**Six-axis industrial robot arm: product brief**

**Who and why**
- Small machine shops and assembly lines that load machines, move parts and assemble. They buy and get service from local dealers, who have hand tools and no test bench.
- We are a specialist robot maker. We plan 400 arms a year.

**What it must do**
- Carry 7 kg at the tool flange, with a reach of 1,206 mm from the base axis to the wrist centre.
- Turn its three main joints at 200°/s, and its wrist joints at 370°/s or more.
- Return to a taught point within 0.1 mm.
- Sweep at least 300° about the base. Roll the forearm ±170° and bend the wrist ±100°.
- Work two shifts a day.

**What it must fit**
- Floor: four M12 bolts on a 224 mm square, with the foot inside a 300 mm square.
- Tool: ISO 9409-1-31.5-4-M5.
- Supply: 230 V single phase, 1,500 W. The control cabinet is a separate project.
- Gripper: one 4 mm air line and one 4-pole signal line, ending near the wrist.

**Limits**
- Mass 85 kg at most, so that two people with a hoist can place it.
- IP54, among coolant mist and swarf.
- No drive or line outside the arm, where it could snag.
- It must not drop when power fails.
- A runaway of a main joint at full speed must be stopped mechanically, and leave damage that a dealer can repair.
- Dealers must be able to change wearing parts and batteries, and set the joints' zero again, on site.

**Cost**
- At most €8,000 for the arm, without cabinet.

**Shop and suppliers**
- Our own turning, milling, grinding and assembly. Nearby firms mould plastics and rubber, forge, weld, extrude, cast metals by all usual methods, cut gears, work sheet, harden, plate and paint.

# The design

**What the stretched arm asks**

I start with the arm held out level. An upper arm of 585 mm and a forearm of 590 mm, with the shoulder 30 mm ahead of the base axis and the forearm 45 mm off the elbow axis, reach 30 + 585 + √(590² + 45²) = 1,207 mm. The flange is 75 mm further out. There, 7 kg asks 7 × 9.81 × 1.25 = 86 N m of the shoulder. My mass estimate for the links adds about 150, so axis 2 holds some 235 N m. The elbow holds about 84. Two shifts a day mean that these figures must stay within the reducers' rated torque, not just their peak.

Planetary gearheads are cheap, but 3 arcmin of play is 1.1 mm at 1.25 m, which ends the discussion at 0.1 mm. I take cycloidal reducers for axes 1 and 2, which see the largest shocks, and strain wave units for axes 3 to 6, where their own mass is a load.

| Axis | Total ratio | Motor | Motor torque × ratio | Reducer or joint rating |
|---|---|---|---|---|
| 1 | 98 | 1 kW | 312 N m | 230 N m, peak 660 |
| 2 | 125 | 1 kW | 397 N m | 245 N m, peak 612 |
| 3 | 120 | 400 W | 152 N m | 87 N m, peak 204 |
| 4 | 75 | 100 W | 24 N m | 16 N m |
| 5 | 85 | 100 W | 27 N m | 18 N m |
| 6 | 50 | 100 W | 16 N m | 5.4 N m |

The motor column is before losses. The single-phase supply points to 200 V servos, and three motor sizes cover six joints, which helps the cost. Each motor has a brake. At the shoulder it holds 3.8 × 125 = 475 N m, twice the load.

**Drives on one side, cables on the other**

Every line must stay inside and still cross the joints, so I want them to pass on the joints' centres. An upper arm hung on one side of the turret is simpler to assemble. But a quick start of axis 1 puts its peak of 660 N m across the shoulder as a tilting moment, close to the 784 N m that the axis 2 reducer's bearing allows. I put the arm between two cheeks instead. The reducer sits in the near cheek and a thin 150 × 176 mm bearing in the far one, about 185 mm apart, so the same moment becomes 3.6 kN on a bearing of 23 kN. The far side is then hollow and free for cables. The elbow and wrist follow the same plan.

The axis 2 motor lies on its axis inside the arm's barrel. On axis 1 a motor on the centre would block the cables, so it hangs to one side, and a 25 to 67 tooth spur pair drives a hollow reducer. A steel tube with an acetal liner of 30 mm bore leads the lines up, and keeps the reducer's grease off them. Belts drive axes 3, 4 and 5. They let the motors lie beside their joints, and motor plates with slots tension them.

For axis 6 I could bring the drive down the forearm through bevel gears. That would take weight off the wrist, but add gear play next to the tool. I put the small motor in the wrist body, in line with its reducer. Its housing swings at less than 68 mm from the wrist centre, and the fork's slot is 81 mm deep.

**Hollow links at 400 a year**

The drives weigh 27 kg, which leaves 58 kg under the limit. Iron castings would weigh 2.7 times as much as aluminium ones of the same walls. Milling such hollow links from solid wastes most of the block. Die casting needs a tool for each shape, and its steel cores couldn't leave an upper arm that is wider inside than at its openings. So the links are sand cast in A356-T6 round lost cores, with 1.3° of draft, 2 mm of stock on machined faces, and main walls of 5.5 to 8 mm. The upper arm's narrowest plain section, 124 × 150 mm with 6 mm walls, has a modulus of about 110,000 mm³ after draft and round corners. At 612 N m that is under 6 MPa, so stiffness and casting set the wall, not strength.

Lips would wear aluminium, so the radial shaft seals at shoulder, elbow and cable tube run on hardened, ground C45. Two lightly pressed axial lips, under the turret and in the near cheek, do rub on aluminium, and their wear is to be tested. Motor plates, lids and brackets are laser cut and need no tools. The two elbow covers share one pattern, and so do the two wrist covers.

**When a joint runs away**

A lug on the turret meets a pin behind the base. Lug and rubber sleeve together take (14 + 12.5)/167 of a radian either side of dead centre, so contact comes at 170.9°, and I set the range to ±170°. I let the pin be the fuse. Its 15 mm S355 stud is struck 12 mm above its root and bends at about 15³/6 × 355/12 = 17 kN. The loaded arm at 200°/s carries an estimated 166 J. At 200 N m the stud would take that up in 0.83 rad, about 48°, or somewhat less as the steel hardens. But that stretches its skin by 0.83 × 7.5/12 = 52%, where S355 breaks at some 22% in a tensile test, so it may snap. Two M6 screws then release it for renewal. As the stud bends, the far shoulder support can see 17 × 167/185 = 15 kN, 145 mm above its four M8 screws. Their friction holds about 0.7 of those 2.2 kN m, so two 12 mm taper pins, 112 mm apart and 133 mm below the bearing's centre, tie it to the turret. Without the screws' help, each takes 15 × 133/112 = 18 kN upright and 7.5 kN level, together 19 kN. That is about 160 MPa in the pin, where soft steel shears at some 240, and 120 MPa on 13 mm of the turret's aluminium, which yields at 165 or more. Hardened towards its tensile strength, up to 630 MPa, the stud pushes 1.8 times as hard and overloads both. Axes 2 and 3 land on pairs of polyurethane pads, which are also screwed on.

**Thirteen lines through a turning arm**

The bundle is tied on both sides of axes 1 to 4, and the loops between the ties share out the twist. I aim at less than 360° a metre. At axis 4, ±195° over about 577 mm is 338° a metre. The looms come finished with their plugs, so every clamp is open at the side and takes a slit grommet. A connector block under the far elbow cover divides the harness, so a worn forearm cable doesn't mean stripping the base.

**Building and servicing it**

The axis 1 drive is lowered into the base and the turret goes on top. The arm, with its motor inside, slides sideways into the near cheek. Only then does the far shoulder support go on. It settles on its bearing before its screws are tightened, because a fixed hole would fight the arm's own runout. Then the holes for its two taper pins are reamed by hand through the support and into the turret. There they end blind, so the reamer's tip is cut back. The pins have threads, by which a dealer draws them out. Elbow, forearm and wrist follow, and the covers close last.

The battery sits in the rear box, which draws back on slack cable. Changed with the encoders powered, it would put hands beside live 200 V motor lines. So the encoder board has two diode-guarded battery plugs, and the new pack goes in before the old comes out, with the cabinet locked off. Matching notches take a 3 mm gauge at the zero of axes 1, 2, 4, 5 and 6; a 5 mm pin sets axis 3.

**Check against the brief**

- Payload and reach: 1,207 mm against 1,206, met. 7 kg at the flange isn't shown: 235 of 245 N m at axis 2, and 84 of 87 at axis 3, are too close for estimated masses. The links are still to be weighed, and lightened or given larger reducers if need be.
- Speed: 200°/s on the main joints and at least 370°/s in the wrist keep every motor below its top speed, at the closest 5,220 of 6,000 rpm on axis 5. Torque at those speeds is to be tested.
- Repeatability: to be tested. The spur pair has 0.1 mm of play, which is 0.1/50.25/36.57 × 1,282 = 0.07 mm at the flange when a point is approached from both sides. Cycloidal reducers can add 1 arcmin of lost motion, or 0.37 mm, so points must be approached from one side or tighter units ordered.
- Sweep 340° (of 300°), roll ±195° (±170°), bend ±120° (±100°): met.
- Two-shift life: not shown. Reducer life over a working cycle must be worked out, then tested with the cable twist.
- Foot 270 mm square inside 300, floor bolts, tool flange, air and signal lines: met. The rear box overhangs the foot at the back.
- Supply: the 200 V motors suit a cabinet on 230 V single phase. Its 1,500 W isn't shown: shoulder and elbow lifting at 200°/s take (235 + 84) × 3.49 = 1,110 W before losses and acceleration. The draw over a cycle must be worked out, capped in the controller and tested.
- Mass: about 75 kg by estimate, to be weighed.
- IP54: gaskets, lip seals and sealant are in place; to be tested.
- No motor or line outside: met. The axis 6 reducer's round case forms the arm's nose.
- No drop: the brakes hold every joint, but those of axes 3 to 5 act through belts. A broken belt frees its joint, so belts are changed every two years, some 8,000 hours at two shifts, until the life test sets a better interval. I count this as not met. Before release, brakes of the same torque must sit on the reducers' inputs, behind the belts, each with a sensor there that closes it when the belt breaks. The elbow's then holds 1.5 × 100 = 150 N m against 84. Still to be worked out is their room, for which the covers and the elbow housing may have to grow.
- Runaway: not shown. The stud must be longer, so that it bends without breaking, and the taper pins larger and deeper. The energy that the pads of axes 2 and 3 take, and the push on the walls behind them, must be worked out. The stops are still to be tested.
- Dealer service: to be tried on the first arm. The axis 2 motor comes out only once the upper arm is off the turret.
- Cost: not costed; quotes must be set against the €8,000. Shared motors, sand patterns, laser-cut plates and paired covers serve it.

The weak spots are my own trades, and stay open. A gripper that puts the load 100 mm beyond the flange asks 91 N m of axis 3, over its rated 87, and shortens that reducer's life if held there. The buyer must say how far grippers reach, or axis 3 must grow. Axes 4 to 6 have no hard stops and rely on the controller, which needs a safe limit there. Each time the far shoulder support has been off, its pin holes must be reamed again, and they have depth for only 0.08 mm of that on the diameter; larger pins for later must be chosen. And the axis 4 belt encircles the forearm's lines, which must be unplugged and drawn back to change it. The model doesn't yet have the brakes and sensors behind the belts.

design.py (build123d, millimetres) builds the pieces and their assembly, and ends with product, the parts list, where each made piece names the folder of its shop programs. Its other words: bodies: what moves as one, the first standing still; joins: how the copies of a body hold; joints: a tree, each at 0 in the pose drawn; couples: gears, screws, belts and cables; cables: drawn only; order: each copy with the way it comes from, and how far; show: about six seconds of the product at work; stands: false if it is held, hung or bolted down; mounted: what a wall, door or bench holds; yearly: how many are made in a year; spec: the ratings, loads, sizes and flows of such a product; drives: what moves each axis; tools: tool points with their payload; tolerances: datums, sizes and fits that matter, by piece. Part 1 of 6:

FILE: design.py
"""Six-axis industrial robot arm: 7 kg at 1,206 mm, every drive and cable inside."""
import math
from bisect import bisect
from collections import namedtuple
from functools import cache
from itertools import accumulate

from build123d import *


Ring = namedtuple("Ring", "pcd count m start", defaults=(0,))  # a circle of screws
Bearing = namedtuple("Bearing", "bore od width")
Grommet = namedtuple("Grommet", "hole bore od flange")
Motor = namedtuple("Motor", "frame diagonal flange pilot pilot_h screws shaft shaft_l key end_m rotor stator_l brake_l encoder_l plug proud")
Reducer = namedtuple("Reducer", "out_d out_t out_bore nose_d nose_z flange_d flange_z seat_z tail_d tail_z cup_d cup_bore back back_bore case out thread")
Belt = namedtuple("Belt", "pitch width teeth driven driver back land groove_w groove_h")
Hatch = namedtuple("Hatch", "size opening recess screws")

# ---- Axes and pose
SHOULDER_OUT, SHOULDER_UP = 30, 420
ARM_LENGTH, ELBOW_OFFSET, FOREARM_LENGTH, FLANGE_OUT = 585, 45, 590, 75
LEAN, FOLD, NOD = 15.5, 17.5, 10
SWING, LEAN_RANGE, FOLD_RANGE, ROLL, BEND, SPIN = 170, (-130, 96), (-70, 195), 195, 120, 360
PAYLOAD = 7

# ---- Shop rules
STOCK, DRAFT, PRINT = 2, 1.3, 18  # machining stock, draft in degrees, length of a core print
SLOPE = math.tan(math.radians(DRAFT))
LEAD, PLAY = 0.5, 0.04  # lead-in chamfer; play of a pilot, off the shaft
TIGHT, SLIP, BOND = 0.02, 0.03, 0.05  # on the diameter: a pressed bearing ring or dowel; an inner ring that floats on its shaft; the gap for retaining compound
GASKET, GASKET_FREE = 1, 1.2  # squeezed and free
SEAL_GRIP, LIP_PRESS = 0.3, 0.5  # a seal's oversize in its bore; how far an axial lip is bent
LID_SCREW_DEPTH = 7.5  # blind, so that no hole passes a lid's gasket by
SHEET, WASHER = 2, {3: (7, 0.5), 4: (9, 0.8), 5: (10, 1), 6: (12, 1.6), 8: (16, 1.6)}  # lids; ISO 7089: outside, thickness
NOTCH = (6, 3, 2)  # two notches meet across a joint at its zero, and take a 3 mm gauge: length, width, depth
PORT_M, PORT_PITCH, PLUG_L, PLUG_SINK = 8, 1, 8, 12  # ports for grease and air, their plugs, and the bore over a plug
PITCH = {3: 0.5, 4: 0.7, 5: 0.8, 6: 1, 8: 1.25, 10: 1.5}
CLEAR = {3: 3.4, 4: 4.5, 5: 5.5, 6: 6.6, 8: 9, 12: 14}
SINK = {3: 6, 4: 8, 5: 10, 6: 11, 8: 14}
CAP_HEAD = {3: (5.5, 2.5), 4: (7, 3), 5: (8.5, 4), 6: (10, 5), 8: (13, 6)}  # ISO 4762: head, key
BUTTON_HEAD = {4: (7.6, 2.2, 2.5), 5: (9.5, 2.75, 3), 6: (10.5, 3.3, 4)}  # ISO 7380: head, height, key

# ---- Bought drives; the motors are ordered with short shafts
MOTOR_80 = Motor(80, 104, 8, 70, 3, Ring(90, 4, 5, 45), 19, 28, 6, 5, 42, 80, 30, 20, 13, 12)
MOTOR_60 = Motor(60, 79, 7, 50, 3, Ring(70, 4, 4, 45), 14, 25, 5, 5, 30, 68, 30, 20, 10, 0)
MOTOR_40 = Motor(40, 53, 5, 30, 2.5, Ring(46, 2, 4, 45), 8, 16, 2, 3, 19, 48, 26, 18, 6, 5)
REDUCER_1 = Reducer(120, 14, 43, 150, 5, 181, 17, 35, 150, 55, 116, 80, 4, 64.1, Ring(165, 12, 8, 15), Ring(100, 8, 8, 22.5), 16)
REDUCER_2 = Reducer(94, 14, 31, 113, 8, 133, 22, 44, 113, 60, 90, 31, 3, 60, Ring(122, 16, 5), Ring(72, 8, 8, 22.5), 16)
REDUCER_3 = Reducer(68, 12, 0, 86, 8.5, 105, 18, 29, 82, 43, 63, 61, 5, 14.1, Ring(95, 10, 5), Ring(46, 8, 6, 22.5), 11)
REDUCER_4 = Reducer(62, 12, 26.1, 74, 4, 90, 11, 19, 74, 44.5, 52, 50, 8, 26.1, Ring(84, 12, 3, 15), Ring(46, 8, 4), 10)
REDUCER_5 = Reducer(42, 9, 0, 54, 8, 68, 13, 17, 48, 19, 42, 40, 1, 41, Ring(61, 8, 3, 22.5), Ring(32, 8, 3, 22.5), 8)
REDUCER_6 = Reducer(55, 5, 16, 71, 1.5, 71, 1.5, 18.5, 55, 24.5, 36, 34, 6, 30, Ring(63, 8, 3, 22.5), Ring(47, 6, 3, 30), 6)
OUTPUT_SPIGOTS, OUTPUT_ROOM = {REDUCER_3: (30, 5), REDUCER_5: (20, 3.5)}, 1  # diameter and length of the spigot that centres a link; play round the output's rim
KEYWAY = {2: 2.06, 5: 5.07, 6: 6.07}  # a hub's keyway for each key: DIN 6885, sliding fit D10; a draw screw or set screw clamps every hub against backlash
COLLAR, AIR_GAP, RUN, O_RING = 1, 0.5, 0.1, (2, 1.6, 2.7)  # shaft collar; running play inside the units; cord, groove depth and width
# A cycloidal output turns with its input, a strain wave output against it. The motor of axis 2 rides on the output, so its 126 to 1 gives 125.
RATIOS = {1: 36.57, 2: 125, 3: -100, 4: -50, 5: -80, 6: -50}
MODULE, PINION_TEETH, WHEEL_TEETH, BACKLASH = 1.5, 25, 67, 0.05
GEAR_CENTRES = MODULE * (PINION_TEETH + WHEEL_TEETH) / 2
BELT_3 = Belt(5, 9, 90, 24, 20, 1.5, 0.57, 3.3, 2.2)  # HTD 5M
BELT_4 = Belt(3, 6, 56, 39, 26, 1.2, 0.38, 2, 1.3)  # HTD 3M
BELT_5 = Belt(3, 6, 115, 36, 34, 1.2, 0.38, 2, 1.3)
TOOTH_TIP_R = 0.3  # HTD 3M pulley
SHOULDER_BEARING, ELBOW_BEARING, WRIST_BEARING, PULLEY_BEARING = Bearing(150, 176, 13), Bearing(60, 78, 10), Bearing(40, 52, 7), Bearing(20, 27, 4)
TUBE_SEAL, INPUT_SEAL, SHOULDER_SEAL, ELBOW_SEAL = Bearing(40, 52, 7), Bearing(30, 47, 7), Bearing(155, 176, 6), Bearing(60, 78, 7)

# ---- Stops of axes 2 and 3: a pair of polyurethane pads at each end of the range
STOP_PAD, STOP_PAD_R, STOP_PAD_FLOOR, STOP_PAD_SINK, STOP_PAD_SCREWS, STOP_PAD_PLAY = (28, 44, 12), 3, 3, 9, [(0, 11), (0, -11)], 1.5
STOP_2_SEATS, STOP_2_Y = [(-112, 276.5, -35), (99.5, 302.5, 7)], 46  # x, height and slope of the seats on the turret
STOP_3_SEATS, STOP_3_Y = [(-50, -149.5, -65), (48, -143, 25)], 33  # and in the upper arm's saddle, from axis 3
STOP_SEAT_WALL, STOP_THREAD = 5, 6.5
RIB_T, ARM_RIB_AT, ARM_RIB_WINDOW, ELBOW_RIB_H, ELBOW_RIBS_AT = 8, 145, (60, 120, 16, 24), 16, (-105, -160)  # behind the walls that the pads strike

# ---- Base
FOOT, FOOT_T, FOOT_R, FOOT_BOLTS, FOOT_SIDE_HOLES = 270, 22, 14, 224, 80  # floor bolts M12
DRUM_LOW, DRUM_TOP, BASE_H, BASE_WALL = 134, 150, 229, 8
HATCH_D, HATCH_RECESS, HATCH_SEAT_D, HATCH_SEAT_Z, HATCH_RING = 232, 243, 260, 7, Ring(250, 8, 4, 22.5)
LEDGE_Z, LEDGE_T, LEDGE_BORE = 184, 22, 234
RIM_PADDING = 6  # stock at the root of the rim, which is bored away
NECK_X, BOX_W, BOX_LOW, BOX_TOP, BOX_DEPTH, BOX_WALL, BOX_R = 150, 140, 15, 205, 60, 4.5, (9, 24)
BOX_Z, BOX_H = (BOX_LOW + BOX_TOP) / 2, BOX_TOP - BOX_LOW
BOX_SPOTS = [(s * x, y) for s in (1, -1) for x, y in ((61, -84), (61, 10), (57, 81))]
NECK_OPENING, NECK_OPENING_Z = (104, 120, 12), 100
SOCKET_Y, SOCKET_CUTOUT, SOCKET_SCREWS, SOCKET_H = -26, (82, 35, 5.5), (103, 32), 29  # size 16B bulkhead housing
SOCKET_MODULES = [14.7 * (k - 1.5) for k in range(4)]  # its modules: signals, axes 3 to 6, axis 2, axis 1
BOARD, BOARD_R, BOARD_T, BOARD_Y, BOARD_SCREWS, BOARD_SEAT = (92, 56), 2, 1.6, 48, (84, 48), 49
ENCODER_PLUGS, CABINET_PLUG = [(x, y) for y in (-17, -3) for x in (-22, 0, 22)], (-10, 16)  # on the board
BATTERY_PLUGS, BATTERY_PLUG_SIZE = [(28, 18), (14, 18)], (8, 6, 6)  # the second is free for the new pack, which goes in before the old comes out
AIR_INLET, GREASE_INLET, PAD_T, PAD_FREE = (42, -59), (-42, -59), 2, 3
BATTERY, BATTERY_Y, STRAP_SCREWS, STRAP_T, STRAP_W = (52, 30, 15), -71, 76, 1, 14
HORN_W, HORN_LOW, HORN_Z, HORN_END, STOP_X = 68, 207, 227, 183, 167
POST_D, POST_H, POST_ROOT, SLEEVE_D = 15, 16, 1.5, 25  # stop pin of axis 1, which the lowered upper arm passes over: its stud, the radius at the stud's root, and its buffer
POST_FOOT, POST_FOOT_T, POST_SEAT_Z, POST_PLAY, POST_SCREWS = (24, 56, 6), 10, 218, 0.2, [(0, 20), (0, -20)]  # its foot is let into the horn
BOLT_SEAT, BOLT_SEAT_Z = 98, 19  # a flat for the washer of each floor bolt: its distance from both middle planes, its height
DUST_SEAL_D, CHEEK_SEAL_D, DUST_SEAL_H = 288, 144, 5  # axial lip seals under the turret and in its near cheek

# ---- Axis 1 drive
CASE_D, CASE_PLAY, CASE_Z, CASE_RING, CASE_BODY, CASE_LOW, CASE_FLOOR = 274, 0.15, 198, Ring(254, 8, 8, 22.5), 186, 140, 150
WHEEL_ROOM, PINION_ROOM, PINION_ROOM_Z = 112, 46, 175
OUTPUT_1_Z = CASE_Z + REDUCER_1.seat_z
INPUT_1_D, INPUT_1_Z, WHEEL_RING = 64, 61, Ring(54, 6, 4)
WHEEL_Z, WHEEL_FACE, WHEEL_HUB, WHEEL_SEAT = 152, 15, 72, 3
PINION_Z, PINION_HUB, PINION_HUB_L, PINION_L = 144, 32, 7, 24.5
END_WASHER, EARTH_SPOT, TURRET_EARTH_SPOT = (25, 3), (28, 46), (0, -39)
TUBE_1_D, TUBE_1_BORE, TUBE_1_L, TUBE_1_FLANGE, TUBE_1_RING = 40, 34, 113, (68, 4), Ring(56, 3, 4, 90)
TUBE_O_RING, TUBE_1_TRACK = 42, 25  # bore of the O-ring under the tube's flange; hardened length at its seal
LINER_BORE, LINER_L, LINER_COLLAR, LINER_GRIP, MOUTH_R = 30, 120, (44, 3), 0.08, (4, 1)  # acetal liner; radii of the two mouths of a cable way
GREASE_SPOTS, CLAMP_X, CLAMP_Z = [(0, 42), (0, -42)], 62, 126
BRACKET_W, BRACKET_FOOT, BRACKET_UP, BRACKET_SCREWS = 40, 18, 22, 26
BRACKET_T, BRACKET_BACK, BRACKET_TOP, BRACKET_R = SHEET, -7, 40, 12
GROMMET, ELBOW_GROMMET, FOREARM_GROMMET = Grommet(30, 26, 37, 2.2), Grommet(30, 18, 37, 2.2), Grommet(22, 16, 27, 2)  # for 13, 9 and 7 lines
CLAMP_MOUTH, GROMMET_SLIT = 9, 0.3  # the finished cables are laid into each clamp from the side, and its slit grommet is wrapped round them
LEDGE_FOR_CLAMP = 8  # thickness of a ledge from which a bracket hangs
TIE_W, TIE_T, TIE_HEAD = 3.6, 1.2, (6.4, 6.2, 4.6)
COLLAR_T, COLLAR_L = 1.5, 6.5  # a grommet's collar, which its tie closes on the bundle

# ---- Turret; rows: height, front, rear, half width, fullness
TURRET_Z, TURRET_WALL, CHEEK_R, CHEEK_IN, CHEEK_OUT = 230, 7.5, 96, 83, 150
TURRET_ROWS = [(222, -149, 149, 149, 2), (238, -151, 151, 151, 2), (254, -153, 153, 153, 2), (268, -146, 150, 154, 2.1), (283, -127, 140, 155, 2.5),
               (300, -110, 126, 155, 3.1), (325, -104, 107, 155, 4), (352, -104, 94, 154, 4.6), (385, -104, 82, 154, 5), (420, -100, 68, 153, 5), (452, -88, 48, 150, 5)]
CHEEK_PROFILE = [(98, 0), (97.2, 35), (96.3, 70), (95.3, 100), (93.5, 120), (89, 135), (82, 145), (73, 152), (62, 157)]  # radius, distance from the middle
DECK_Z, DECK_FRONT, APRON = 299, -89, (-144, 252)
FLOOR_Z, HUB_Z, HUB_R, LID_HOLE, LID_RECESS, LID_D, LID_Z, LID_RING = 239, 247, 68, 124, 135, 152, 297, Ring(142, 6, 4)
LUG_X, LUG_W, LUG_TOP, LUG_BEVEL = -174, 28, 253, (23, 18)  # the bevel leaves the upper arm the stroke of its stop pads
LUG_CREST, LUG_KEEL = 240, (8, 232)  # height at which it strikes the stop pin; width and height to which its flanks fall back
PAD_Y, PAD_Z, PAD_SIZE, PAD_SCREWS = 170, 263, (56, 20), 36
STEP_Z, WINDOW_Z, WINDOW_D, RIM_Y = 252, 275, 34, 125  # the far cheek
SUPPORT_FLOOR, SUPPORT_SEAT, SUPPORT_PAD_Y, SUPPORT_PAD_Z = 91, 96, 102, 314
SUPPORT_SPOTS = [(x, 0) for x in (-66, -32, 32, 66)]
SUPPORT_PIN, TAPER, SUPPORT_PIN_SPOTS, SUPPORT_PIN_Z = (12, 35), 1 / 50, [(-56, 0), (56, 0)], 287  # taper pins: small end and length
SUPPORT_PIN_END, SUPPORT_PIN_SINK = 70, 4  # where the small end stands, and how far it can sink when the hole is reamed again
SHOULDER_COVER_SPOTS = [(-49, 261), (49, 261), (-83, 345), (73, 345), (-91, 480), (31, 480)]  # x and height
OUTPUT_2_Y, CHAMBER_R = 78, 46  # the grease chamber behind the axis 2 reducer
OUTLET_2_Y, OUTLET_2_Z, OUTLET_2_SEAT, OUTLET_2_END, OUTLET_2_D = 141, 33, 72, 28, 5  # its outlet, from axis 2
OUTLET_1_R, OUTLET_1_D, OUTLET_1_Z, OUTLET_1_SEAT = 37, 5, 240, 100  # grease leaves axis 1 through its output and the turret's floor

# ---- Upper arm; rows: distance from axis 2, front, rear, half width
BARREL_HALF, BARREL_WALL, ARM_WALL, ARM_CORNER = 81.5, 8, 6, 17
ARM_ROWS = [(20, -88, 86, 79), (55, -76, 90, 79), (85, -58, 91, 79), (120, -48, 91, 79), (190, -41, 91, 78), (260, -36, 91, 76), (330, -33, 91, 75), (390, -34, 92, 74), (430, -37, 91, 74), (470, -42, 84, 74)]
MARK_SPOTS = [(-9, 103), (26, 103)]
ZERO_3_R, ZERO_3_PIN, ZERO_LUG, ZERO_EAR, ZERO_EAR_T = 70, 5, (18, 12), (24, 12), 8  # a gauge pin goes through the ear on the prong into the lug on the elbow
PRONG_TILT, PRONG_R, PRONG_L, PRONG_IN, PRONG_SEAT, PRONG_OUT, PRONG_WALL = 9.5, 62, 158, 68, 78, 105, 8
PRONG_FLARE = [(56, 34), (66, 20), (76, 10), (86, 4), (96, 1), (107, 0)]  # distance from the middle, run-out into the shaft
SADDLE = [(-62, 372), (-35, 406), (-8, 461), (62, 461), (125, 436), (125, 670), (-85, 670), (-85, 372)]
ELBOW_COVER_ROWS = [(0, -2), (0.2, 3), (1, 8), (3.4, 13), (7.2, 17.4), (12, 21), (18, 24)]  # inset, height
ELBOW_COVER_SPOTS = [(s * x, y) for s in (1, -1) for x, y in ((47, 33), (55, -47), (55, -118), (45, -193))]
ELBOW_COVER_HOLES, COVER_WALL, ELBOW_COVER_SEAT = [(2, -68), (31, -72)], 3.5, 8
DRIVE_D, DRIVE_SEAT, DRIVE_PILOT, DRIVE_BACK, DRIVE_RING = 176, 69, 140, 60, Ring(158, 12, 6, 15)
INLET_2_R, INLET_2_Z, INLET_2_D = 27, 14.5, 4  # grease enters axis 2 through the drive flange and the reducer's output
SPIGOT_D, SPIGOT_END, SPIGOT_BORE, SPIGOT_FLARE, BARREL_CLAMP_Y, BARREL_CLAMP_AT = 142, 103, 122, (12, 14), 102, 41
JOURNAL_L, JOURNAL_FLANGE, JOURNAL_RING, JOURNAL_GRIP = 21, (124, 3), Ring(132, 6, 4), 0.03  # the steel sleeve on the spigot
OUTPUT_3_Y, TABLE_Y, TABLE_D, PLATE_3_T, PLATE_3_TOP = 60, 98, 102, 5, -134
PLATE_3_SPOTS = [(s * 39.5, y) for s in (1, -1) for y in (-147, -169)]
PULLEY_3_Y, ARM_CLAMP_Y, ARM_CLAMP_AT, SLIDE = 104, 80, -84, 4  # slide: travel of a motor plate to tension its belt
LARGE_HUB, SMALL_HUB = (24, 7, 4), (16, 4.5, 3)  # pulley hubs: diameter, length, set screw
ELBOW_TRUNNION = dict(flange=104, thick=7, pilot=80, pilot_l=9.5, sleeve=ELBOW_BEARING.bore - SLIP, length=30, bore=50)
ELBOW_TRUNNION_RING, ARM_EARTH_AT = Ring(92, 6, 5), -98
ARM_PLUG, ARM_PLUG_PITCH, ARM_PLUG_AT = (10, 8.5, 26), (11, 10), -136  # a mated pair of the connector in the far prong, their spacing, its place
ARM_PLUG_FOOT, ARM_PLUG_WALL, ARM_PLUG_SCREWS = (62, 22, 2), (47, 33, 4), [(27, 15), (-27, 15)]

# ---- Elbow housing and forearm, from the wrist centre back
FOREARM_W, FOREARM_H, FOREARM_R, FOREARM_WALL = 126, 104, 10, 5.5
ROLL_SEAM, FORK_SEAM, SEAM = 325, 224, 1
NOSE_X, ELBOW_BACK = ROLL_SEAM + SEAM / 2 - FOREARM_LENGTH, 80
ELBOW_PROFILE = [(50, ELBOW_OFFSET + FOREARM_H / 2, 14), (ELBOW_BACK, 45, 20), (ELBOW_BACK, -38, 14), (38, -62, 45), (-38, -62, 45), (-98, ELBOW_OFFSET - FOREARM_H / 2, 30)]  # corners and their radii
ELBOW_BOSS_R, ELBOW_BOSS_Y, ELBOW_HUB_Y, ELBOW_BEARING_Y = 58, 66.5, 50, 48
REAR_HATCH, REAR_HATCH_Z = Hatch((108, 64, 8), (80, 40, 5), (90, 50, 10), [(x, y) for x in (48, -48) for y in (27, -27)]), 3  # for the harness
SIDE_HATCH, SIDE_HATCH_X = Hatch((150, 82, 8), (124, 54, 5), (134, 64, 10), [(x, y) for x in (68, 0, -68) for y in (36, -36)]), -146  # for the axis 4 motor, its plugs and belt
ELBOW_CLAMP_X, ELBOW_CLAMP_Y, ELBOW_EARTH_AT = -104, 55, (-140, 26)  # just inside the side hatch
REGISTER, REGISTER_DEPTH, BEAD = (116, 96, 6.5), 14, 2.5  # rectangular register of both forearm joints; sealant round the carrier
FORK_OPENING, FORK_RECESS, CLAMP_4, CLAMP_4_RING = (82, 72, 8), (94, 84, 10), (85, 32), Ring(75, 2, 4, 45)
OUTPUT_4_X, CARRIER_T, CARRIER_SCREWS, STANDOFF_L = 322, 10, (98, 78), 40
STANDOFF_SPOTS = [(x, s * y) for s in (1, -1) for x, y in ((-36, 21), (-46, 8))]  # all just behind the side hatch, where a key reaches their screws
INPUT_4_D, INPUT_4_Z, PULLEY_4_RING, PLATE_4_T, PLATE_5_T = 34, 50.5, Ring(27.5, 6, 3), 5, 4
PULLEY_4 = dict(pilot=1.5, flange=41, land=6, length=13.5, bore=21)
MOTOR_4_TURN = 90  # its plugs point across the belt
MOTOR_4_SCREWS = MOTOR_40.screws._replace(start=MOTOR_40.screws.start + MOTOR_4_TURN)
PLATE_4 = [(-53.5, 14, 4), (-34, 36, 8), (38, 36, 8), (55.5, 22, 5)]  # half of the outline
BELT_WINDOW = (42, 40, 12, -7)  # the belt comes off through this window in the plate
TUBE_4_D, TUBE_4_BORE, TUBE_4_L, TUBE_4_COLLAR, TUBE_4_HEAD = 20, 17, 86, (30, 2), (26, 4)
TUBE_4_RING, EXTENSION_FLOOR = 55, 313  # the steel ring under the output screws, which holds the tube's collar
FORK_FLANGE_T, FORK_SCREWS, FORK_DOWELS = 8, (104, 64), [(52, 8), (-52, 8)]
EAR_R, EAR_IN, EAR_SEAT, EAR_OUT, SLOT_X, FORK_WALL = 41, 36.5, 42, 46, 81, 6
FORK_EDGE = [(33, 44.5), (121, 50), (FORK_SEAM, 52)]  # distance from the wrist centre, half height
WRIST_COVER_ROWS = [(0, -2), (0.1, 2), (0.2, 6), (0.5, 10), (2, 13.3), (4.6, 15.3), (8, 16)]
WRIST_COVER_SPOTS = [(-37.5, 0)] + [(x, s * y) for s in (1, -1) for x, y in ((33, 39.5), (121, 45), (210, 47))]
WRIST_COVER_HOLES, WRIST_COVER_SEAT = [(82, 23), (82, -23)], 10
USER_X, USER_POCKET, USER_DEPTH, USER_PORTS = 183, (48, 30, 8), 10, 12
OUTPUT_5_Y, INPUT_5_Z, PULLEY_5_RING, PLATE_5_SCREWS = 29, 18, Ring(8, 3, 3), (62, 56)
PULLEY_5 = dict(hub=16, pilot=1, land=3.5, floor=9.5, length=11, sink=3.2)  # a cup, with its bearing in the plane of the belt
CAP_RIM, CAP_WEB, CAP_FLAT, SHOULDER_H = 3, (54, 4), 32, 1  # the cap that carries that bearing; a flat clears the cover; height of the bearing's shoulders
WRIST_TRUNNION = dict(flange=68, thick=3, pilot=54, pilot_l=5, sleeve=WRIST_BEARING.bore - SLIP, length=14, bore=32)
WRIST_TRUNNION_RING = Ring(61, 4, 3, 45)
WRIST_PLUG, WRIST_PLUG_X, WRIST_PLUG_EAR, WRIST_PLUG_SCREWS, FORK_EARTH_Z = (24, 22, 8), 78, (7, 2), 30, -27  # under the far cover

# ---- Wrist body and tool flange
WRIST_R, WRIST_HALF, WRIST_NOSE, WRIST_TAIL, WRIST_TAIL_H, WRIST_HUB_Y = 38, 35, 46, 60, 28, 24.5
OUTPUT_6_X = WRIST_NOSE + REDUCER_6.seat_z
ZERO_5_R = 35  # where the notches of wrist body and far ear face each other
LEAD_WAY, MOTOR_TIE, MOTOR_TIE_AT = (20, 28.5), (4.6, 0.4), 62  # room for the leads of the axis 6 motor, and the tie that holds them to it
TOOL_DOWEL = (3, 8)  # pressed into the flange, it clocks this in a slot of the reducer's output
TOOL_SPIGOT, TOOL_SPIGOT_H, TOOL_BORE, TOOL_BORE_H, TOOL_RING, TOOL_PIN = 40, 5, 20, 6, Ring(31.5, 4, 5, 45), 5  # ISO 9409-1-31.5-4-M5

SHOULDER = Pos(-SHOULDER_OUT, 0, SHOULDER_UP)
ARM = SHOULDER * Rot(0, LEAN, 0)
PRONG = Pos(0, 0, ARM_LENGTH) * Rot(0, -PRONG_TILT, 0)  # in the upper arm's frame
ELBOW = ARM * Pos(0, 0, ARM_LENGTH) * Rot(0, -FOLD, 0)
FOREARM = ELBOW * Pos(-FOREARM_LENGTH, 0, ELBOW_OFFSET)
WRIST = FOREARM * Rot(0, -NOD, 0)


# ================================================================ Work planes and patterns
def up(z, x=0, y=0):
    return Plane((x, y, z), (1, 0, 0), (0, 0, 1))


def down(z, x=0, y=0):
    return Plane((x, y, z), (1, 0, 0), (0, 0, -1))


def near(y, x=0, z=0):
    """Looks along -y, and lies y in front of the middle plane."""
    return Plane((x, -y, z), (1, 0, 0), (0, -1, 0))


def far(y, x=0, z=0):
    return Plane((x, y, z), (-1, 0, 0), (0, 1, 0))


def front(x, y=0, z=0):
    return Plane((x, y, z), (0, -1, 0), (-1, 0, 0))


def rear(x, y=0, z=0):
    return Plane((x, y, z), (0, 1, 0), (1, 0, 0))


def on(frame, plane):
    return Plane(frame * plane.location)


def polar(radius, angle):
    return radius * math.cos(math.radians(angle)), radius * math.sin(math.radians(angle))


def ring(screws, x=0, y=0):
    spots = [polar(screws.pcd / 2, screws.start + 360 * k / screws.count) for k in range(screws.count)]
    return [(x + u, y + v) for u, v in spots]


def corners(size, x=0, y=0):
    return [(x + a * size[0] / 2, y + b * size[1] / 2) for a, b in ((1, 1), (-1, 1), (-1, -1), (1, -1))]


def pair(apart, x=0, y=0):
    return [(x - apart / 2, y), (x + apart / 2, y)]


def grid(columns, rows, across, along, x=0):
    return [(x + across * (i - (columns - 1) / 2), along * (j - (rows - 1) / 2)) for i in range(columns) for j in range(rows)]


def flipped(spots):
    """The same spots, seen from the other side."""
    return [(-x, y) for x, y in spots]


def pitch_r(belt, teeth):
    return teeth * belt.pitch / (2 * math.pi)


def centres(belt):
    """The distance between the shafts at which the belt is taut."""
    r1, r2, c = pitch_r(belt, belt.driven), pitch_r(belt, belt.driver), belt.teeth * belt.pitch / 2
    for _ in range(20):
        a = math.asin((r1 - r2) / c)
        c = (belt.teeth * belt.pitch - r1 * (math.pi + 2 * a) - r2 * (math.pi - 2 * a)) / (2 * math.cos(a))
    return c


def stop_planes(frame, seats, y):
    return [on(frame * Pos(x, side * y, z) * Rot(0, slope, 0), up(0)) for x, z, slope in seats for side in (1, -1)]


LEAN_TRAVEL = [end - LEAN for end in LEAN_RANGE]
FOLD_TRAVEL = [end + FOLD for end in FOLD_RANGE]
STOP_2_PLANES, STOP_3_PLANES = stop_planes(Pos(), STOP_2_SEATS, STOP_2_Y), stop_planes(PRONG, STOP_3_SEATS, STOP_3_Y)
MOTOR_3_AT, MOTOR_4_AT, MOTOR_5_AT = centres(BELT_3), centres(BELT_4), centres(BELT_5)

# ================================================================ Machined features; each starts on its plane and goes in against the normal, but a facing clears what stands above its plane
Facing = namedtuple("Facing", "name plane w h rise", defaults=(3,))
Bore = namedtuple("Bore", "name plane d depth cored fit", defaults=(0, False))  # cored: the hole that is there before
Spigot = namedtuple("Spigot", "name plane d depth out")
Channel = namedtuple("Channel", "name plane d depth out")  # a ring-shaped groove
Pocket = namedtuple("Pocket", "name plane w h r depth cored", defaults=(0,))  # cored: width of the rim that is left to cut
Contour = namedtuple("Contour", "name plane w h r depth gap", defaults=(0,))  # gap: between the cutter's two stops on the +x side
Spots = namedtuple("Spots", "name plane spots d depth")  # counterbores and spot faces
Drilled = namedtuple("Drilled", "name plane spots d depth pointed", defaults=(False,))  # pointed: it ends in the drill's cone
Tapped = namedtuple("Tapped", "name plane spots m depth through fine", defaults=(False, 0))  # fine: its pitch, if not coarse
Reamed = namedtuple("Reamed", "name plane spots d depth through", defaults=(False,))
TaperReamed = namedtuple("TaperReamed", "name plane spots d depth")  # d: on its plane, from which it narrows
CONTOUR_CUT, TAP_RUNOUT, REAM_RUNOUT, REAM_STOCK, DRILL_POINT = 10, 2.5, 1.5, 0.2, 0.3


def tap_drill(m):
    return round(m - PITCH[m] + 0.001, 1)


def sunk(name, seat, spots, m, grip, sink):
    """Counterbored holes for cap screws whose heads bear on the plane seat."""
    return [Spots(name + ", counterbore", seat.offset(sink), spots, SINK[m], sink), Drilled(name, seat, spots, CLEAR[m], grip)]


def over_dowels(plane, spots, d, depth, through=False):
    """What slips over two dowels: a hole for the first, and a slot for the second that points at it."""
    slip = d + TIGHT
    return [Reamed("dowel hole", plane, spots[:1], slip, depth, through), Pocket("dowel slot", on(plane.location, up(0, *spots[1])), d + 2, slip, slip / 2, depth)]


def zero_notch(face, radius, angle):
    """A notch in the edge of a joint's face."""
    length, width, depth = NOTCH
    return Pocket("zero notch", on(face.location * Rot(0, 0, angle), up(0, radius)), length, width, width / 2, depth)


def grease_port(seat, sink, *steps, on_slope=False):
    """A thread for a plug that stands on the plane seat, the bore over it, and the way on from it in steps of (diameter, depth). On a slope the bore is milled, so that the drill starts on a flat."""
    over = seat.offset(sink), [(0, 0)], PLUG_SINK, sink
    return [Spots("grease plug seats", *over) if on_slope else Drilled("grease port", *over, True),
            *(Drilled("grease port", seat, [(0, 0)], d, depth, True) for d, depth in steps), Tapped("grease port", seat, [(0, 0)], PORT_M, PLUG_L + 2, True, PORT_PITCH)]


def stop_threads(planes):
    return [Tapped("stop pad screws", plane, STOP_PAD_SCREWS, 4, STOP_THREAD) for plane in planes]


def support_pin_holes(y, depth):
    """Reamed through support and turret together, once the support has settled; each casting has its part of them, from y inward."""
    return TaperReamed("support pins", far(y, 0, SUPPORT_PIN_Z), SUPPORT_PIN_SPOTS, SUPPORT_PIN[0] + (y - SUPPORT_PIN_END) * TAPER - TIGHT, depth)


def cut_sketch(cut):
    with BuildSketch(cut.plane) as sketch:
        if isinstance(cut, Facing):
            Rectangle(cut.w, cut.h)
        elif isinstance(cut, Pocket):
            RectangleRounded(cut.w, cut.h, cut.r) if 2 * cut.r < cut.h else SlotOverall(cut.w, cut.h)
        elif isinstance(cut, Contour):
            Rectangle(cut.w + 2 * CONTOUR_CUT, cut.h + 2 * CONTOUR_CUT)
            RectangleRounded(cut.w, cut.h, cut.r, mode=Mode.SUBTRACT)
            if cut.gap:
                with Locations((cut.w / 2 + CONTOUR_CUT, 0)):
                    Rectangle(2 * CONTOUR_CUT + 2, cut.gap, mode=Mode.SUBTRACT)
                    with Locations((0, cut.gap / 2), (0, -cut.gap / 2)):
                        Circle(CONTOUR_CUT)
        else:
            Circle(cut.out / 2)
            Circle(cut.d / 2, mode=Mode.SUBTRACT)
    return sketch.sketch


def machine(cuts):
    """Takes the listed features off the part that is being built."""
    below = (Align.CENTER, Align.CENTER, Align.MAX)
    for cut in cuts:
        if isinstance(cut, Bore):
            with Locations(cut.plane):
                Cylinder(cut.d / 2, cut.depth, align=below, mode=Mode.SUBTRACT)
                if cut.fit:
                    Cone(cut.d / 2 - LEAD, cut.d / 2 + LEAD, 2 * LEAD, align=below, mode=Mode.SUBTRACT)
        elif isinstance(cut, TaperReamed):
            with Locations(cut.plane), Locations(*cut.spots):
                Cone((cut.d - cut.depth * TAPER) / 2, cut.d / 2, cut.depth, align=below, mode=Mode.SUBTRACT)
        elif isinstance(cut, (Spots, Drilled, Tapped, Reamed)):
            with Locations(cut.plane), Locations(*cut.spots):
                Cylinder((cut.m if isinstance(cut, Tapped) else cut.d) / 2, cut.depth, align=below, mode=Mode.SUBTRACT)
                if isinstance(cut, Drilled) and cut.pointed:
                    with Locations((0, 0, -cut.depth)):
                        Cone(0, cut.d / 2, DRILL_POINT * cut.d, align=below, mode=Mode.SUBTRACT)
                if isinstance(cut, Tapped) and not cut.through:
                    Cylinder(tap_drill(cut.m) / 2, cut.depth + TAP_RUNOUT * PITCH[cut.m], align=below, mode=Mode.SUBTRACT)
                if isinstance(cut, Reamed) and not cut.through:
                    Cylinder((cut.d - REAM_STOCK) / 2, cut.depth + REAM_RUNOUT, align=below, mode=Mode.SUBTRACT)
        else:
            extrude(cut_sketch(cut), cut.rise if isinstance(cut, Facing) else -cut.depth, dir=cut.plane.z_dir, mode=Mode.SUBTRACT)
            if isinstance(cut, Spigot):
                r = cut.d / 2
                add(turned([(r - 2 * LEAD, LEAD), (r + LEAD, LEAD), (r + LEAD, -2 * LEAD)], cut.plane), mode=Mode.SUBTRACT)


# ================================================================ Bodies from which the castings are built
def turned(profile, plane=Plane.XY, rounds=()):
    """A profile of (radius, height) revolved about the plane's normal; rounds: the corners that have a radius, as (corner, radius)."""
    with BuildPart() as body:
        with BuildSketch(on(plane.location, Plane.XZ)) as section:
            with BuildLine():
                Polyline(*profile, close=True)
            make_face()
            for corner, radius in rounds:
                fillet(section.vertices().sort_by_distance((*corner, 0))[0], radius)
        revolve(axis=Axis(plane.origin, plane.z_dir))
    return body.part


def boss(plane, d, height, x=0, y=0):
    """A round boss that stands on the plane, with draft."""
    return turned([(0, 0), (d / 2 + 1.5 * SLOPE * height, 0), (d / 2, height), (0, height)], on(plane.location, up(0, x, y)))


def chamfered(profile):
    """A turned profile; a third number breaks that corner by so much."""
    points = []
    for before, (r, z, *edge), after in zip(profile[-1:] + profile, profile, profile[1:] + profile[:1]):
        ways = [Vector(p[0] - r, p[1] - z).normalized() for p in (before, after)]
        points += [(r + edge[0] * way.X, z + edge[0] * way.Y) for way in ways] if edge else [(r, z)]
    return points


def rounded(w, h, r, x=0, y=0):
    with BuildSketch() as sketch:
        with Locations((x, y)):
            RectangleRounded(w, h, r)
    return sketch.sketch


def disc(d):
    with BuildSketch() as sketch:
        Circle(d / 2)
    return sketch.sketch


def outline(points):
    """A polygon of (x, y) or (x, y, corner radius)."""
    with BuildSketch() as sketch:
        with BuildLine():
            Polyline(*[p[:2] for p in points], close=True)
        make_face()
        for x, y, r in (p for p in points if len(p) > 2):
            fillet(sketch.vertices().sort_by_distance((x, y, 0))[0], r)
    return sketch.sketch


def block(plane, shape, height):
    with BuildPart() as body:
        extrude(plane.location * shape, height, dir=plane.z_dir)
    return body.part


def drafted(shape, to_near, to_far, edge=0):
    """A side view (x, z), drawn out to both sides of the parting plane y = 0 with draft; edge: radius round both side faces."""
    face = shape.face() if shape.face().normal_at().Z > 0 else -shape.face()
    with BuildPart() as body:
        extrude(near(0).location * face, to_near, taper=DRAFT)
        extrude(near(0).location * -face, to_far, taper=DRAFT)
        if edge:
            sides = body.faces().filter_by(Axis.Y)
            fillet([e for side in sides for e in side.edges()], edge)
    return body.part


def roof(plane, half, size=400):
    """What the pattern leaves off over a face that lies along the pull: it keeps stock, and draft to both sides."""
    ridge = STOCK + half * SLOPE
    with BuildPart() as body:
        with BuildSketch(Plane(plane.origin, (0, 1, 0), Vector(0, 1, 0).cross(plane.z_dir))):
            Polygon((0, ridge), (size, ridge - size * SLOPE), (size, size), (-size, size), (-size, ridge - size * SLOPE), align=None)
        extrude(amount=size, both=True)
    return body.part


def pad_shape(grow=0):
    return rounded(STOP_PAD[0] + 2 * grow, STOP_PAD[1] + 2 * grow, STOP_PAD_R + grow)


def stop_backing(planes):
    """The metal under and round the seats of the stop pads, with a boss at each screw."""
    walls = [block(plane.offset(-STOP_SEAT_WALL), pad_shape(STOP_PAD_PLAY + 4), STOP_SEAT_WALL + 7) for plane in planes]
    return walls + [boss(plane.reverse(), 10, STOP_THREAD + 5, x, y) for plane in planes for x, y in STOP_PAD_SCREWS]


def level_stop_seats(planes, plinth):
    """Fills the core that is being built down to each seat, and leaves the metal up to it."""
    add([block(plane.reverse(), pad_shape(STOP_PAD_PLAY), plinth) for plane in planes], mode=Mode.SUBTRACT)
    add([block(plane, pad_shape(STOP_PAD_PLAY), STOP_PAD[2]) for plane in planes])


def hung_seat(clamp):
    """The face of a ledge on which a harness bracket lies with the inside of its foot."""
    return clamp.offset(BRACKET_T).reverse()


def clamp_ledge(clamp, length, width):
    return block(hung_seat(clamp).offset(-LEDGE_FOR_CLAMP), rounded(length, width, 2, length / 2 + LEAD), LEDGE_FOR_CLAMP + STOCK)


def ledge_cuts(clamp):
    seat = hung_seat(clamp)
    return [Pocket("bracket ledge", on(seat.location, up(3, BRACKET_SPOTS[0][0] - 1)), BRACKET_FOOT + 6, BRACKET_W + 12, 5.5, 3), Tapped("bracket screws", seat, BRACKET_SPOTS, 4, LEDGE_FOR_CLAMP, True)]


def eased(rows, count):
    """Rows at even steps, on curves that pass through the given ones and never overshoot them."""
    steps = [b[0] - a[0] for a, b in zip(rows, rows[1:])]
    rates = [[(v - u) / h for u, v in zip(a, b)] for a, b, h in zip(rows, rows[1:], steps)]
    slopes = [rates[0], *([2 * p * q / (p + q) if p * q > 0 else 0 for p, q in zip(a, b)] for a, b in zip(rates, rates[1:])), rates[-1]]
    out = []
    for i in range(count):
        s = rows[0][0] + i * sum(steps) / (count - 1)
        k = min(bisect([r[0] for r in rows], s) - 1, len(steps) - 1)
        t, h = (s - rows[k][0]) / steps[k], steps[k]
        out.append([(1 + 2 * t) * (1 - t) ** 2 * a + t * (1 - t) ** 2 * h * p + t * t * (3 - 2 * t) * b + t * t * (t - 1) * h * q
                    for a, b, p, q in zip(rows[k], rows[k + 1], slopes[k], slopes[k + 1])])
    return out


def lofted(sections, ruled=False):
    with BuildPart() as body:
        loft(sections, ruled=ruled)
    return body.part


def oval(z, x0, x1, half, n):
    """A level section from x0 to x1; n: 2 is an ellipse, 5 nearly square. Its flanks lean in from the parting."""
    x, a, lean, edges = (x0 + x1) / 2, (x1 - x0) / 2, SLOPE * half * min(n - 2, 1), []
    for side in (1, -1):
        turns = [k * math.pi / 400 for k in range(401)]
        rise = [abs(math.sin(t)) ** (2 / n) if 0 < k < 400 else 0 for k, t in enumerate(turns)]
        fine = [Vector(x + (a - lean * r) * math.copysign(abs(math.cos(t)) ** (2 / n), math.cos(t)), side * half * r, z) for t, r in zip(turns, rise)]
        run = [0, *accumulate((q - p).length for p, q in zip(fine, fine[1:]))]
        spots = [(bisect(run, s := run[-1] * k / 16) - 1, s) for k in range(1, 16)]
        points = [fine[0], *(fine[i] + (fine[i + 1] - fine[i]) * ((s - run[i]) / (run[i + 1] - run[i])) for i, s in spots), fine[-1]]
        ways = [Vector(-lean, way * side * half, 0).normalized() * (run[-1] / 16) for way in (1, -1)]
        edges.append(Edge.make_spline(points, ways, parameters=list(range(17)), scale=False))
    return Face(Wire(edges))


def crowned(x0, x1, half, r):
    """A section from x0 to x1 with round corners, widest on the parting."""
    lean = SLOPE * half
    return outline([(x1, 0), (x1 - lean, half, r), (x0 + lean, half, r), (x0, 0), (x0 + lean, -half, r), (x1 - lean, -half, r)])


def domed(shape, rows, wall=0):
    """A cover's body: shape(inset, inset of a square end) lofted through rows of (inset, height). With wall: the room inside it."""
    if wall:
        ways = [Vector(b[0] - a[0], b[1] - a[1]).normalized() for a, b in zip(rows[:1] + rows, rows[1:] + rows[-1:])]
        rows = [(inset + wall * way.Y, z - wall * way.X) for (inset, z), way in zip(rows, ways)][:-1] + [(rows[-1][0] + wall / 2, rows[-1][1] - wall)]
        rows = [(rows[0][0], rows[0][1] - 1), *rows[2:]]
    return lofted([Pos(0, 0, z) * shape(inset + SLOPE * z, wall + SLOPE * z) for inset, z in rows], bool(wall))


# ================================================================ Base
def drum_r(z):
    return DRUM_LOW + (DRUM_TOP - DRUM_LOW) * (z - FOOT_T) / (BASE_H - FOOT_T)


def box_shape(inset):
    w, h, low, top = BOX_W / 2 - inset, BOX_H / 2 - inset, max(BOX_R[0] - inset, 1), BOX_R[1] - inset
    return outline([(w, -h, low), (w, h, top), (-w, h, top), (-w, -h, low)])


@cache
def base_skin():
    edge = FOOT / 2 + STOCK + FOOT / 2 * SLOPE
    neck_crown = BOX_W / 2 * SLOPE
    with BuildPart() as skin:
        add(drafted(outline([(-edge, -8), (edge, -8), (edge, FOOT_T + 2), (-edge, FOOT_T + 2)]), FOOT / 2 + STOCK, FOOT / 2 + STOCK))  # foot
        add(turned([(0, 10), (DRUM_LOW - 0.5, 10), (DRUM_LOW, FOOT_T), (drum_r(BASE_H + 8), BASE_H + 8), (0, BASE_H + 8)]))  # drum
        with BuildSketch(rear(100, 0, BOX_Z)):  # neck for the rear box
            w, h = BOX_W / 2, BOX_H / 2
            add(outline([(0, -h - neck_crown), (w, -h, BOX_R[0]), (w, h, BOX_R[1]), (0, h + neck_crown), (-w, h, BOX_R[1]), (-w, -h, BOX_R[0])]))
        extrude(amount=NECK_X + 8 - 100)
        add(roof(rear(NECK_X), BOX_W / 2) & block(up(0), rounded(600, 600, 1), HORN_LOW + 1), mode=Mode.SUBTRACT)
        add(drafted(outline([(135, BOX_TOP - 3), (NECK_X + 2, BOX_TOP - 3), (NECK_X + 4, HORN_LOW), (HORN_END, HORN_LOW, 3), (HORN_END, HORN_Z + 3, 3), (135, HORN_Z + 3)]), HORN_W / 2, HORN_W / 2))
        add([roof(down(0), FOOT / 2), roof(up(BASE_H), DRUM_TOP)], mode=Mode.SUBTRACT)
    return skin.part


@cache
def base_room():
    low, ledge, seat, top = HATCH_D / 2, LEDGE_BORE / 2, CASE_D / 2 - RIM_PADDING, BASE_H + 6
    under = LEDGE_Z - LEDGE_T
    with BuildPart() as room:
        add(turned([(0, -PRINT - 8), (low, -PRINT - 4), (low, FOOT_T - 4), (DRUM_LOW - BASE_WALL, FOOT_T + 4), (drum_r(under - 16) - BASE_WALL, under - 16), (ledge, under),
                    (ledge, LEDGE_Z + STOCK), (seat, LEDGE_Z + STOCK), (DUST_SEAL_D / 2, top + PRINT), (0, top + PRINT + 4)]))  # the rim thickens toward the ledge, which feeds it
        w, h, r = NECK_OPENING
        add(drafted(rounded(80, h, r, NECK_X + PRINT - 34, NECK_OPENING_Z), w / 2, w / 2, 8))
    return room.part


BASE_CUTS = [
    Facing("foot", down(0), FOOT + 16, FOOT + 16, 6),
    Contour("edge of the foot", down(0), FOOT, FOOT, FOOT_R, FOOT_T + 2.5, BOX_W + 30),
    Bore("seat of the bottom plate", down(0), HATCH_SEAT_D, HATCH_SEAT_Z, HATCH_D),
    Bore("recess for the gasket", down(HATCH_SEAT_Z), HATCH_RECESS, GASKET, HATCH_D),
    Drilled("floor bolts", down(0), corners((FOOT_BOLTS, FOOT_BOLTS)), CLEAR[12], FOOT_T + 2),
    Reamed("floor dowels", down(0), [(FOOT_BOLTS / 2 + 10, 85), (-FOOT_BOLTS / 2 - 10, 85)], 8, 12),
    Tapped("bottom plate screws", down(HATCH_SEAT_Z), ring(HATCH_RING), HATCH_RING.m, LID_SCREW_DEPTH),
    Facing("rim", up(BASE_H), 2 * DRUM_TOP + 6, 2 * DRUM_TOP + 6, 6),
    Bore("seat of the dust seal", up(BASE_H), DUST_SEAL_D, DUST_SEAL_H, 2 * (DRUM_TOP - BASE_WALL) - 4),
    Bore("way for the gear case", up(BASE_H - DUST_SEAL_H), CASE_D + 5, BASE_H - DUST_SEAL_H - CASE_Z, CASE_D - 2 * RIM_PADDING),
    Bore("room over the gear case", up(CASE_Z), CASE_D + 2, CASE_Z - LEDGE_Z - 7, CASE_D - 2 * RIM_PADDING),
    Bore("seat of the gear case", up(LEDGE_Z + 7), CASE_D, 7, LEDGE_BORE, True),
    Tapped("gear case screws", up(LEDGE_Z), ring(CASE_RING), CASE_RING.m, 19),
    zero_notch(up(BASE_H), DRUM_TOP, -90),
    Pocket("top of the horn", up(HORN_Z + 3, STOP_X + 5), 40, HORN_W + 22, 10, 3),
    Pocket("seat of the stop pin", up(HORN_Z, STOP_X), POST_FOOT[0] + POST_PLAY, POST_FOOT[1] + POST_PLAY, POST_FOOT[2], HORN_Z - POST_SEAT_Z),
    Tapped("stop pin screws", up(POST_SEAT_Z, STOP_X), POST_SCREWS, 6, POST_SEAT_Z - HORN_LOW, True),
    Pocket("face of the neck", rear(NECK_X + 5, 0, BOX_Z - 8), BOX_W + 30, BOX_H + 19, 10, 5),
    Tapped("rear box screws", rear(NECK_X, 0, BOX_Z), BOX_SPOTS, 5, 11),
    *[Pocket("seat of a floor bolt", side(FOOT / 2 + 1, way * (BOLT_SEAT + 23), BOLT_SEAT_Z + 7), 56, 14, 6, FOOT / 2 + 1 - BOLT_SEAT) for side in (near, far) for way in (1, -1)],
    Tapped("side holes", near(FOOT / 2, 0, FOOT_T / 2 + 2), pair(FOOT_SIDE_HOLES), 8, 10),
    Tapped("side holes", far(FOOT / 2, 0, FOOT_T / 2 + 2), pair(FOOT_SIDE_HOLES), 8, 10),
]


def make_base():
    with BuildPart() as base:
        add(base_skin())
        add(base_room(), mode=Mode.SUBTRACT)
        machine(BASE_CUTS)
    return base.part


@cache
def rear_box_skin():
    with BuildPart() as box:
        with BuildSketch(up(-STOCK)):
            add(box_shape(0))
        extrude(amount=BOX_DEPTH + STOCK, taper=DRAFT)
        fillet(box.faces().sort_by(Axis.Z)[-1].edges(), 5)
        with BuildSketch(up(BOX_DEPTH - 0.5, 0, SOCKET_Y)):  # pad for the connector
            RectangleRounded(SOCKET_SCREWS[0] + 16, SOCKET_SCREWS[1] + 16, 6)
        extrude(amount=1.5 + STOCK, taper=10)
    return box.part


@cache
def rear_box_room():
    floor = BOX_DEPTH - BOX_WALL
    with BuildPart() as room:
        with BuildSketch(up(-STOCK)):
            add(box_shape(BOX_WALL))
        extrude(amount=floor + STOCK, taper=DRAFT)
        with BuildSketch(up(-STOCK - 1)):  # a pillar at each screw, grown out of the wall
            for x, y in BOX_SPOTS:
                corner = abs(y) > BOX_H / 4
                add(rounded(24, 24 if corner else 11, 5, x + math.copysign(6.5, x), y + math.copysign(6.5, y) * corner))
        extrude(amount=floor + STOCK + 2, taper=-DRAFT, mode=Mode.SUBTRACT)
        for d, spots in ((8, corners(BOARD_SCREWS, 0, BOARD_Y)), (10, pair(STRAP_SCREWS, 0, BATTERY_Y)), (8, corners(SOCKET_SCREWS, 0, SOCKET_Y))):
            add([boss(down(floor + 0.5), d, floor + 0.5 - BOARD_SEAT + STOCK, x, -y) for x, y in spots], mode=Mode.SUBTRACT)
    return room.part


SOCKET_Z, BOX_SEAT = BOX_DEPTH + 1, BOX_DEPTH - 11

REAR_BOX_CUTS = [
    Facing("joint face", down(0), BOX_W + 6, BOX_H + 6),
    Spots("board seats", down(BOARD_SEAT - 3), corners(BOARD_SCREWS, 0, -BOARD_Y), 12, 3),
    Spots("strap seats", down(BOARD_SEAT - 3), pair(STRAP_SCREWS, 0, -BATTERY_Y), 12, 3),
    Tapped("board screws", down(BOARD_SEAT), corners(BOARD_SCREWS, 0, -BOARD_Y), 3, 6),
    Tapped("strap screws", down(BOARD_SEAT), pair(STRAP_SCREWS, 0, -BATTERY_Y), 3, 6),
    Facing("connector pad", up(SOCKET_Z, 0, SOCKET_Y), SOCKET_SCREWS[0] + 18, SOCKET_SCREWS[1] + 18),
    Pocket("connector cut-out", up(SOCKET_Z, 0, SOCKET_Y), *SOCKET_CUTOUT, BOX_WALL + 2),
    Tapped("connector screws", up(SOCKET_Z, 0, SOCKET_Y), corners(SOCKET_SCREWS), 4, 7),
    Spots("seats of the inlets", up(SOCKET_Z), [AIR_INLET, GREASE_INLET], 14, 1.5),
    Tapped("air and grease inlets", up(SOCKET_Z - 1.5), [AIR_INLET, GREASE_INLET], PORT_M, BOX_WALL, True, PORT_PITCH),
    Drilled("box screws", down(0), [(x, -y) for x, y in BOX_SPOTS], CLEAR[5], BOX_SEAT),
    Spots("heads of the box screws", up(BOX_DEPTH + LEAD), BOX_SPOTS, SINK[5], BOX_DEPTH + LEAD - BOX_SEAT),
]


@cache
def make_rear_box():
    with BuildPart() as box:
        add(rear_box_skin())
        add(rear_box_room(), mode=Mode.SUBTRACT)
        machine(REAR_BOX_CUTS)
    return box.part


CASE_STEP = OUTPUT_1_Z - REDUCER_1.tail_z - 1


@cache
def gear_case_skin():
    top, body, low, step = CASE_Z + STOCK, CASE_BODY / 2, CASE_LOW - STOCK, CASE_STEP
    with BuildPart() as case:
        add(turned([(0, low), (WHEEL_ROOM / 2 + 9, low), (WHEEL_ROOM / 2 + 11, step - 16), (body, step - 4), (body + 0.5, LEDGE_Z - STOCK), (CASE_D / 2 + STOCK, LEDGE_Z - STOCK),
                    (CASE_D / 2 + STOCK + 0.5, top), (0, top)]))
        with BuildSketch(up(low, -GEAR_CENTRES)):  # seat of the motor
            RectangleRounded(MOTOR_80.frame, MOTOR_80.frame, 16)
        extrude(amount=LEDGE_Z - 1 - low, taper=-DRAFT)
        with BuildSketch(up(CLAMP_Z - STOCK, CLAMP_X + BRACKET_FOOT / 2 - 6)):  # post for the harness bracket
            RectangleRounded(BRACKET_FOOT, BRACKET_W, 5)
        extrude(amount=step - CLAMP_Z, taper=-DRAFT)
    return case.part


def gear_case_room():
    seat, top = REDUCER_1.tail_d / 2 - STOCK, CASE_Z + STOCK
    return turned([(0, CASE_FLOOR), (WHEEL_ROOM / 2 - 0.5, CASE_FLOOR), (WHEEL_ROOM / 2 + 0.5, CASE_STEP + 1.5), (seat - 0.8, CASE_STEP + 1.5), (seat, top), (seat - 1, top + PRINT), (0, top + PRINT)])


CASE_CLAMP = down(CLAMP_Z, CLAMP_X)
BRACKET_SPOTS = [(BRACKET_FOOT / 2 - 1, y) for y in (BRACKET_SCREWS / 2, -BRACKET_SCREWS / 2)]
GEAR_CASE_CUTS = [
    Facing("top", up(CASE_Z), CASE_D + 8, CASE_D + 8),
    Spigot("pilot", up(CASE_Z), CASE_D - CASE_PLAY, CASE_Z - LEDGE_Z + STOCK + 0.5, CASE_D + 10),
    Bore("seat of the reducer", up(CASE_Z), REDUCER_1.tail_d, REDUCER_1.tail_z - REDUCER_1.seat_z + 1.5, REDUCER_1.tail_d - 2 * STOCK - 2, True),
    Tapped("reducer screws", up(CASE_Z), ring(REDUCER_1.case), REDUCER_1.case.m, 14),
    Drilled("flange screws", up(CASE_Z), ring(CASE_RING), CLEAR[CASE_RING.m], CASE_Z - LEDGE_Z + STOCK),
    Spigot("underside of the flange", down(LEDGE_Z - 3), LEDGE_BORE - 4, 3, CASE_D + 10),
    Pocket("motor face", down(CASE_LOW - 3, -35), 166, 144, 12, 3),
    Facing("bracket post", CASE_CLAMP, 50, BRACKET_W + 6),
    Bore("motor pilot", down(CASE_LOW, -GEAR_CENTRES), MOTOR_80.pilot, MOTOR_80.pilot_h + 0.5, 0, True),
    Bore("room for the pinion", down(CASE_LOW + 3, -GEAR_CENTRES), PINION_ROOM, PINION_ROOM_Z - CASE_LOW - 3),
    Bore("seal seat", down(CASE_LOW), TUBE_SEAL.od, TUBE_SEAL.width + LEAD, 0, True),
    Bore("way for the cable tube", down(CASE_LOW + TUBE_SEAL.width + LEAD), TUBE_1_D + 4, CASE_FLOOR - CASE_LOW - TUBE_SEAL.width),
    *[Tapped("motor screws", down(CASE_LOW, -GEAR_CENTRES), [(x, y) for x, y in ring(MOTOR_80.screws) if (x > 0) == inner], MOTOR_80.screws.m, CASE_FLOOR - CASE_LOW, inner) for inner in (True, False)],
    Tapped("grease inlet and drain", down(CASE_LOW), GREASE_SPOTS, PORT_M, CASE_FLOOR - CASE_LOW, True, PORT_PITCH),
    Tapped("earth screw", down(CASE_LOW), [EARTH_SPOT], 4, 6.5),
    Tapped("bracket screws", CASE_CLAMP, BRACKET_SPOTS, 4, 8),
]


def make_gear_case():
    with BuildPart() as case:
        add(gear_case_skin())
        add(gear_case_room(), mode=Mode.SUBTRACT)
        machine(GEAR_CASE_CUTS)
    return case.part
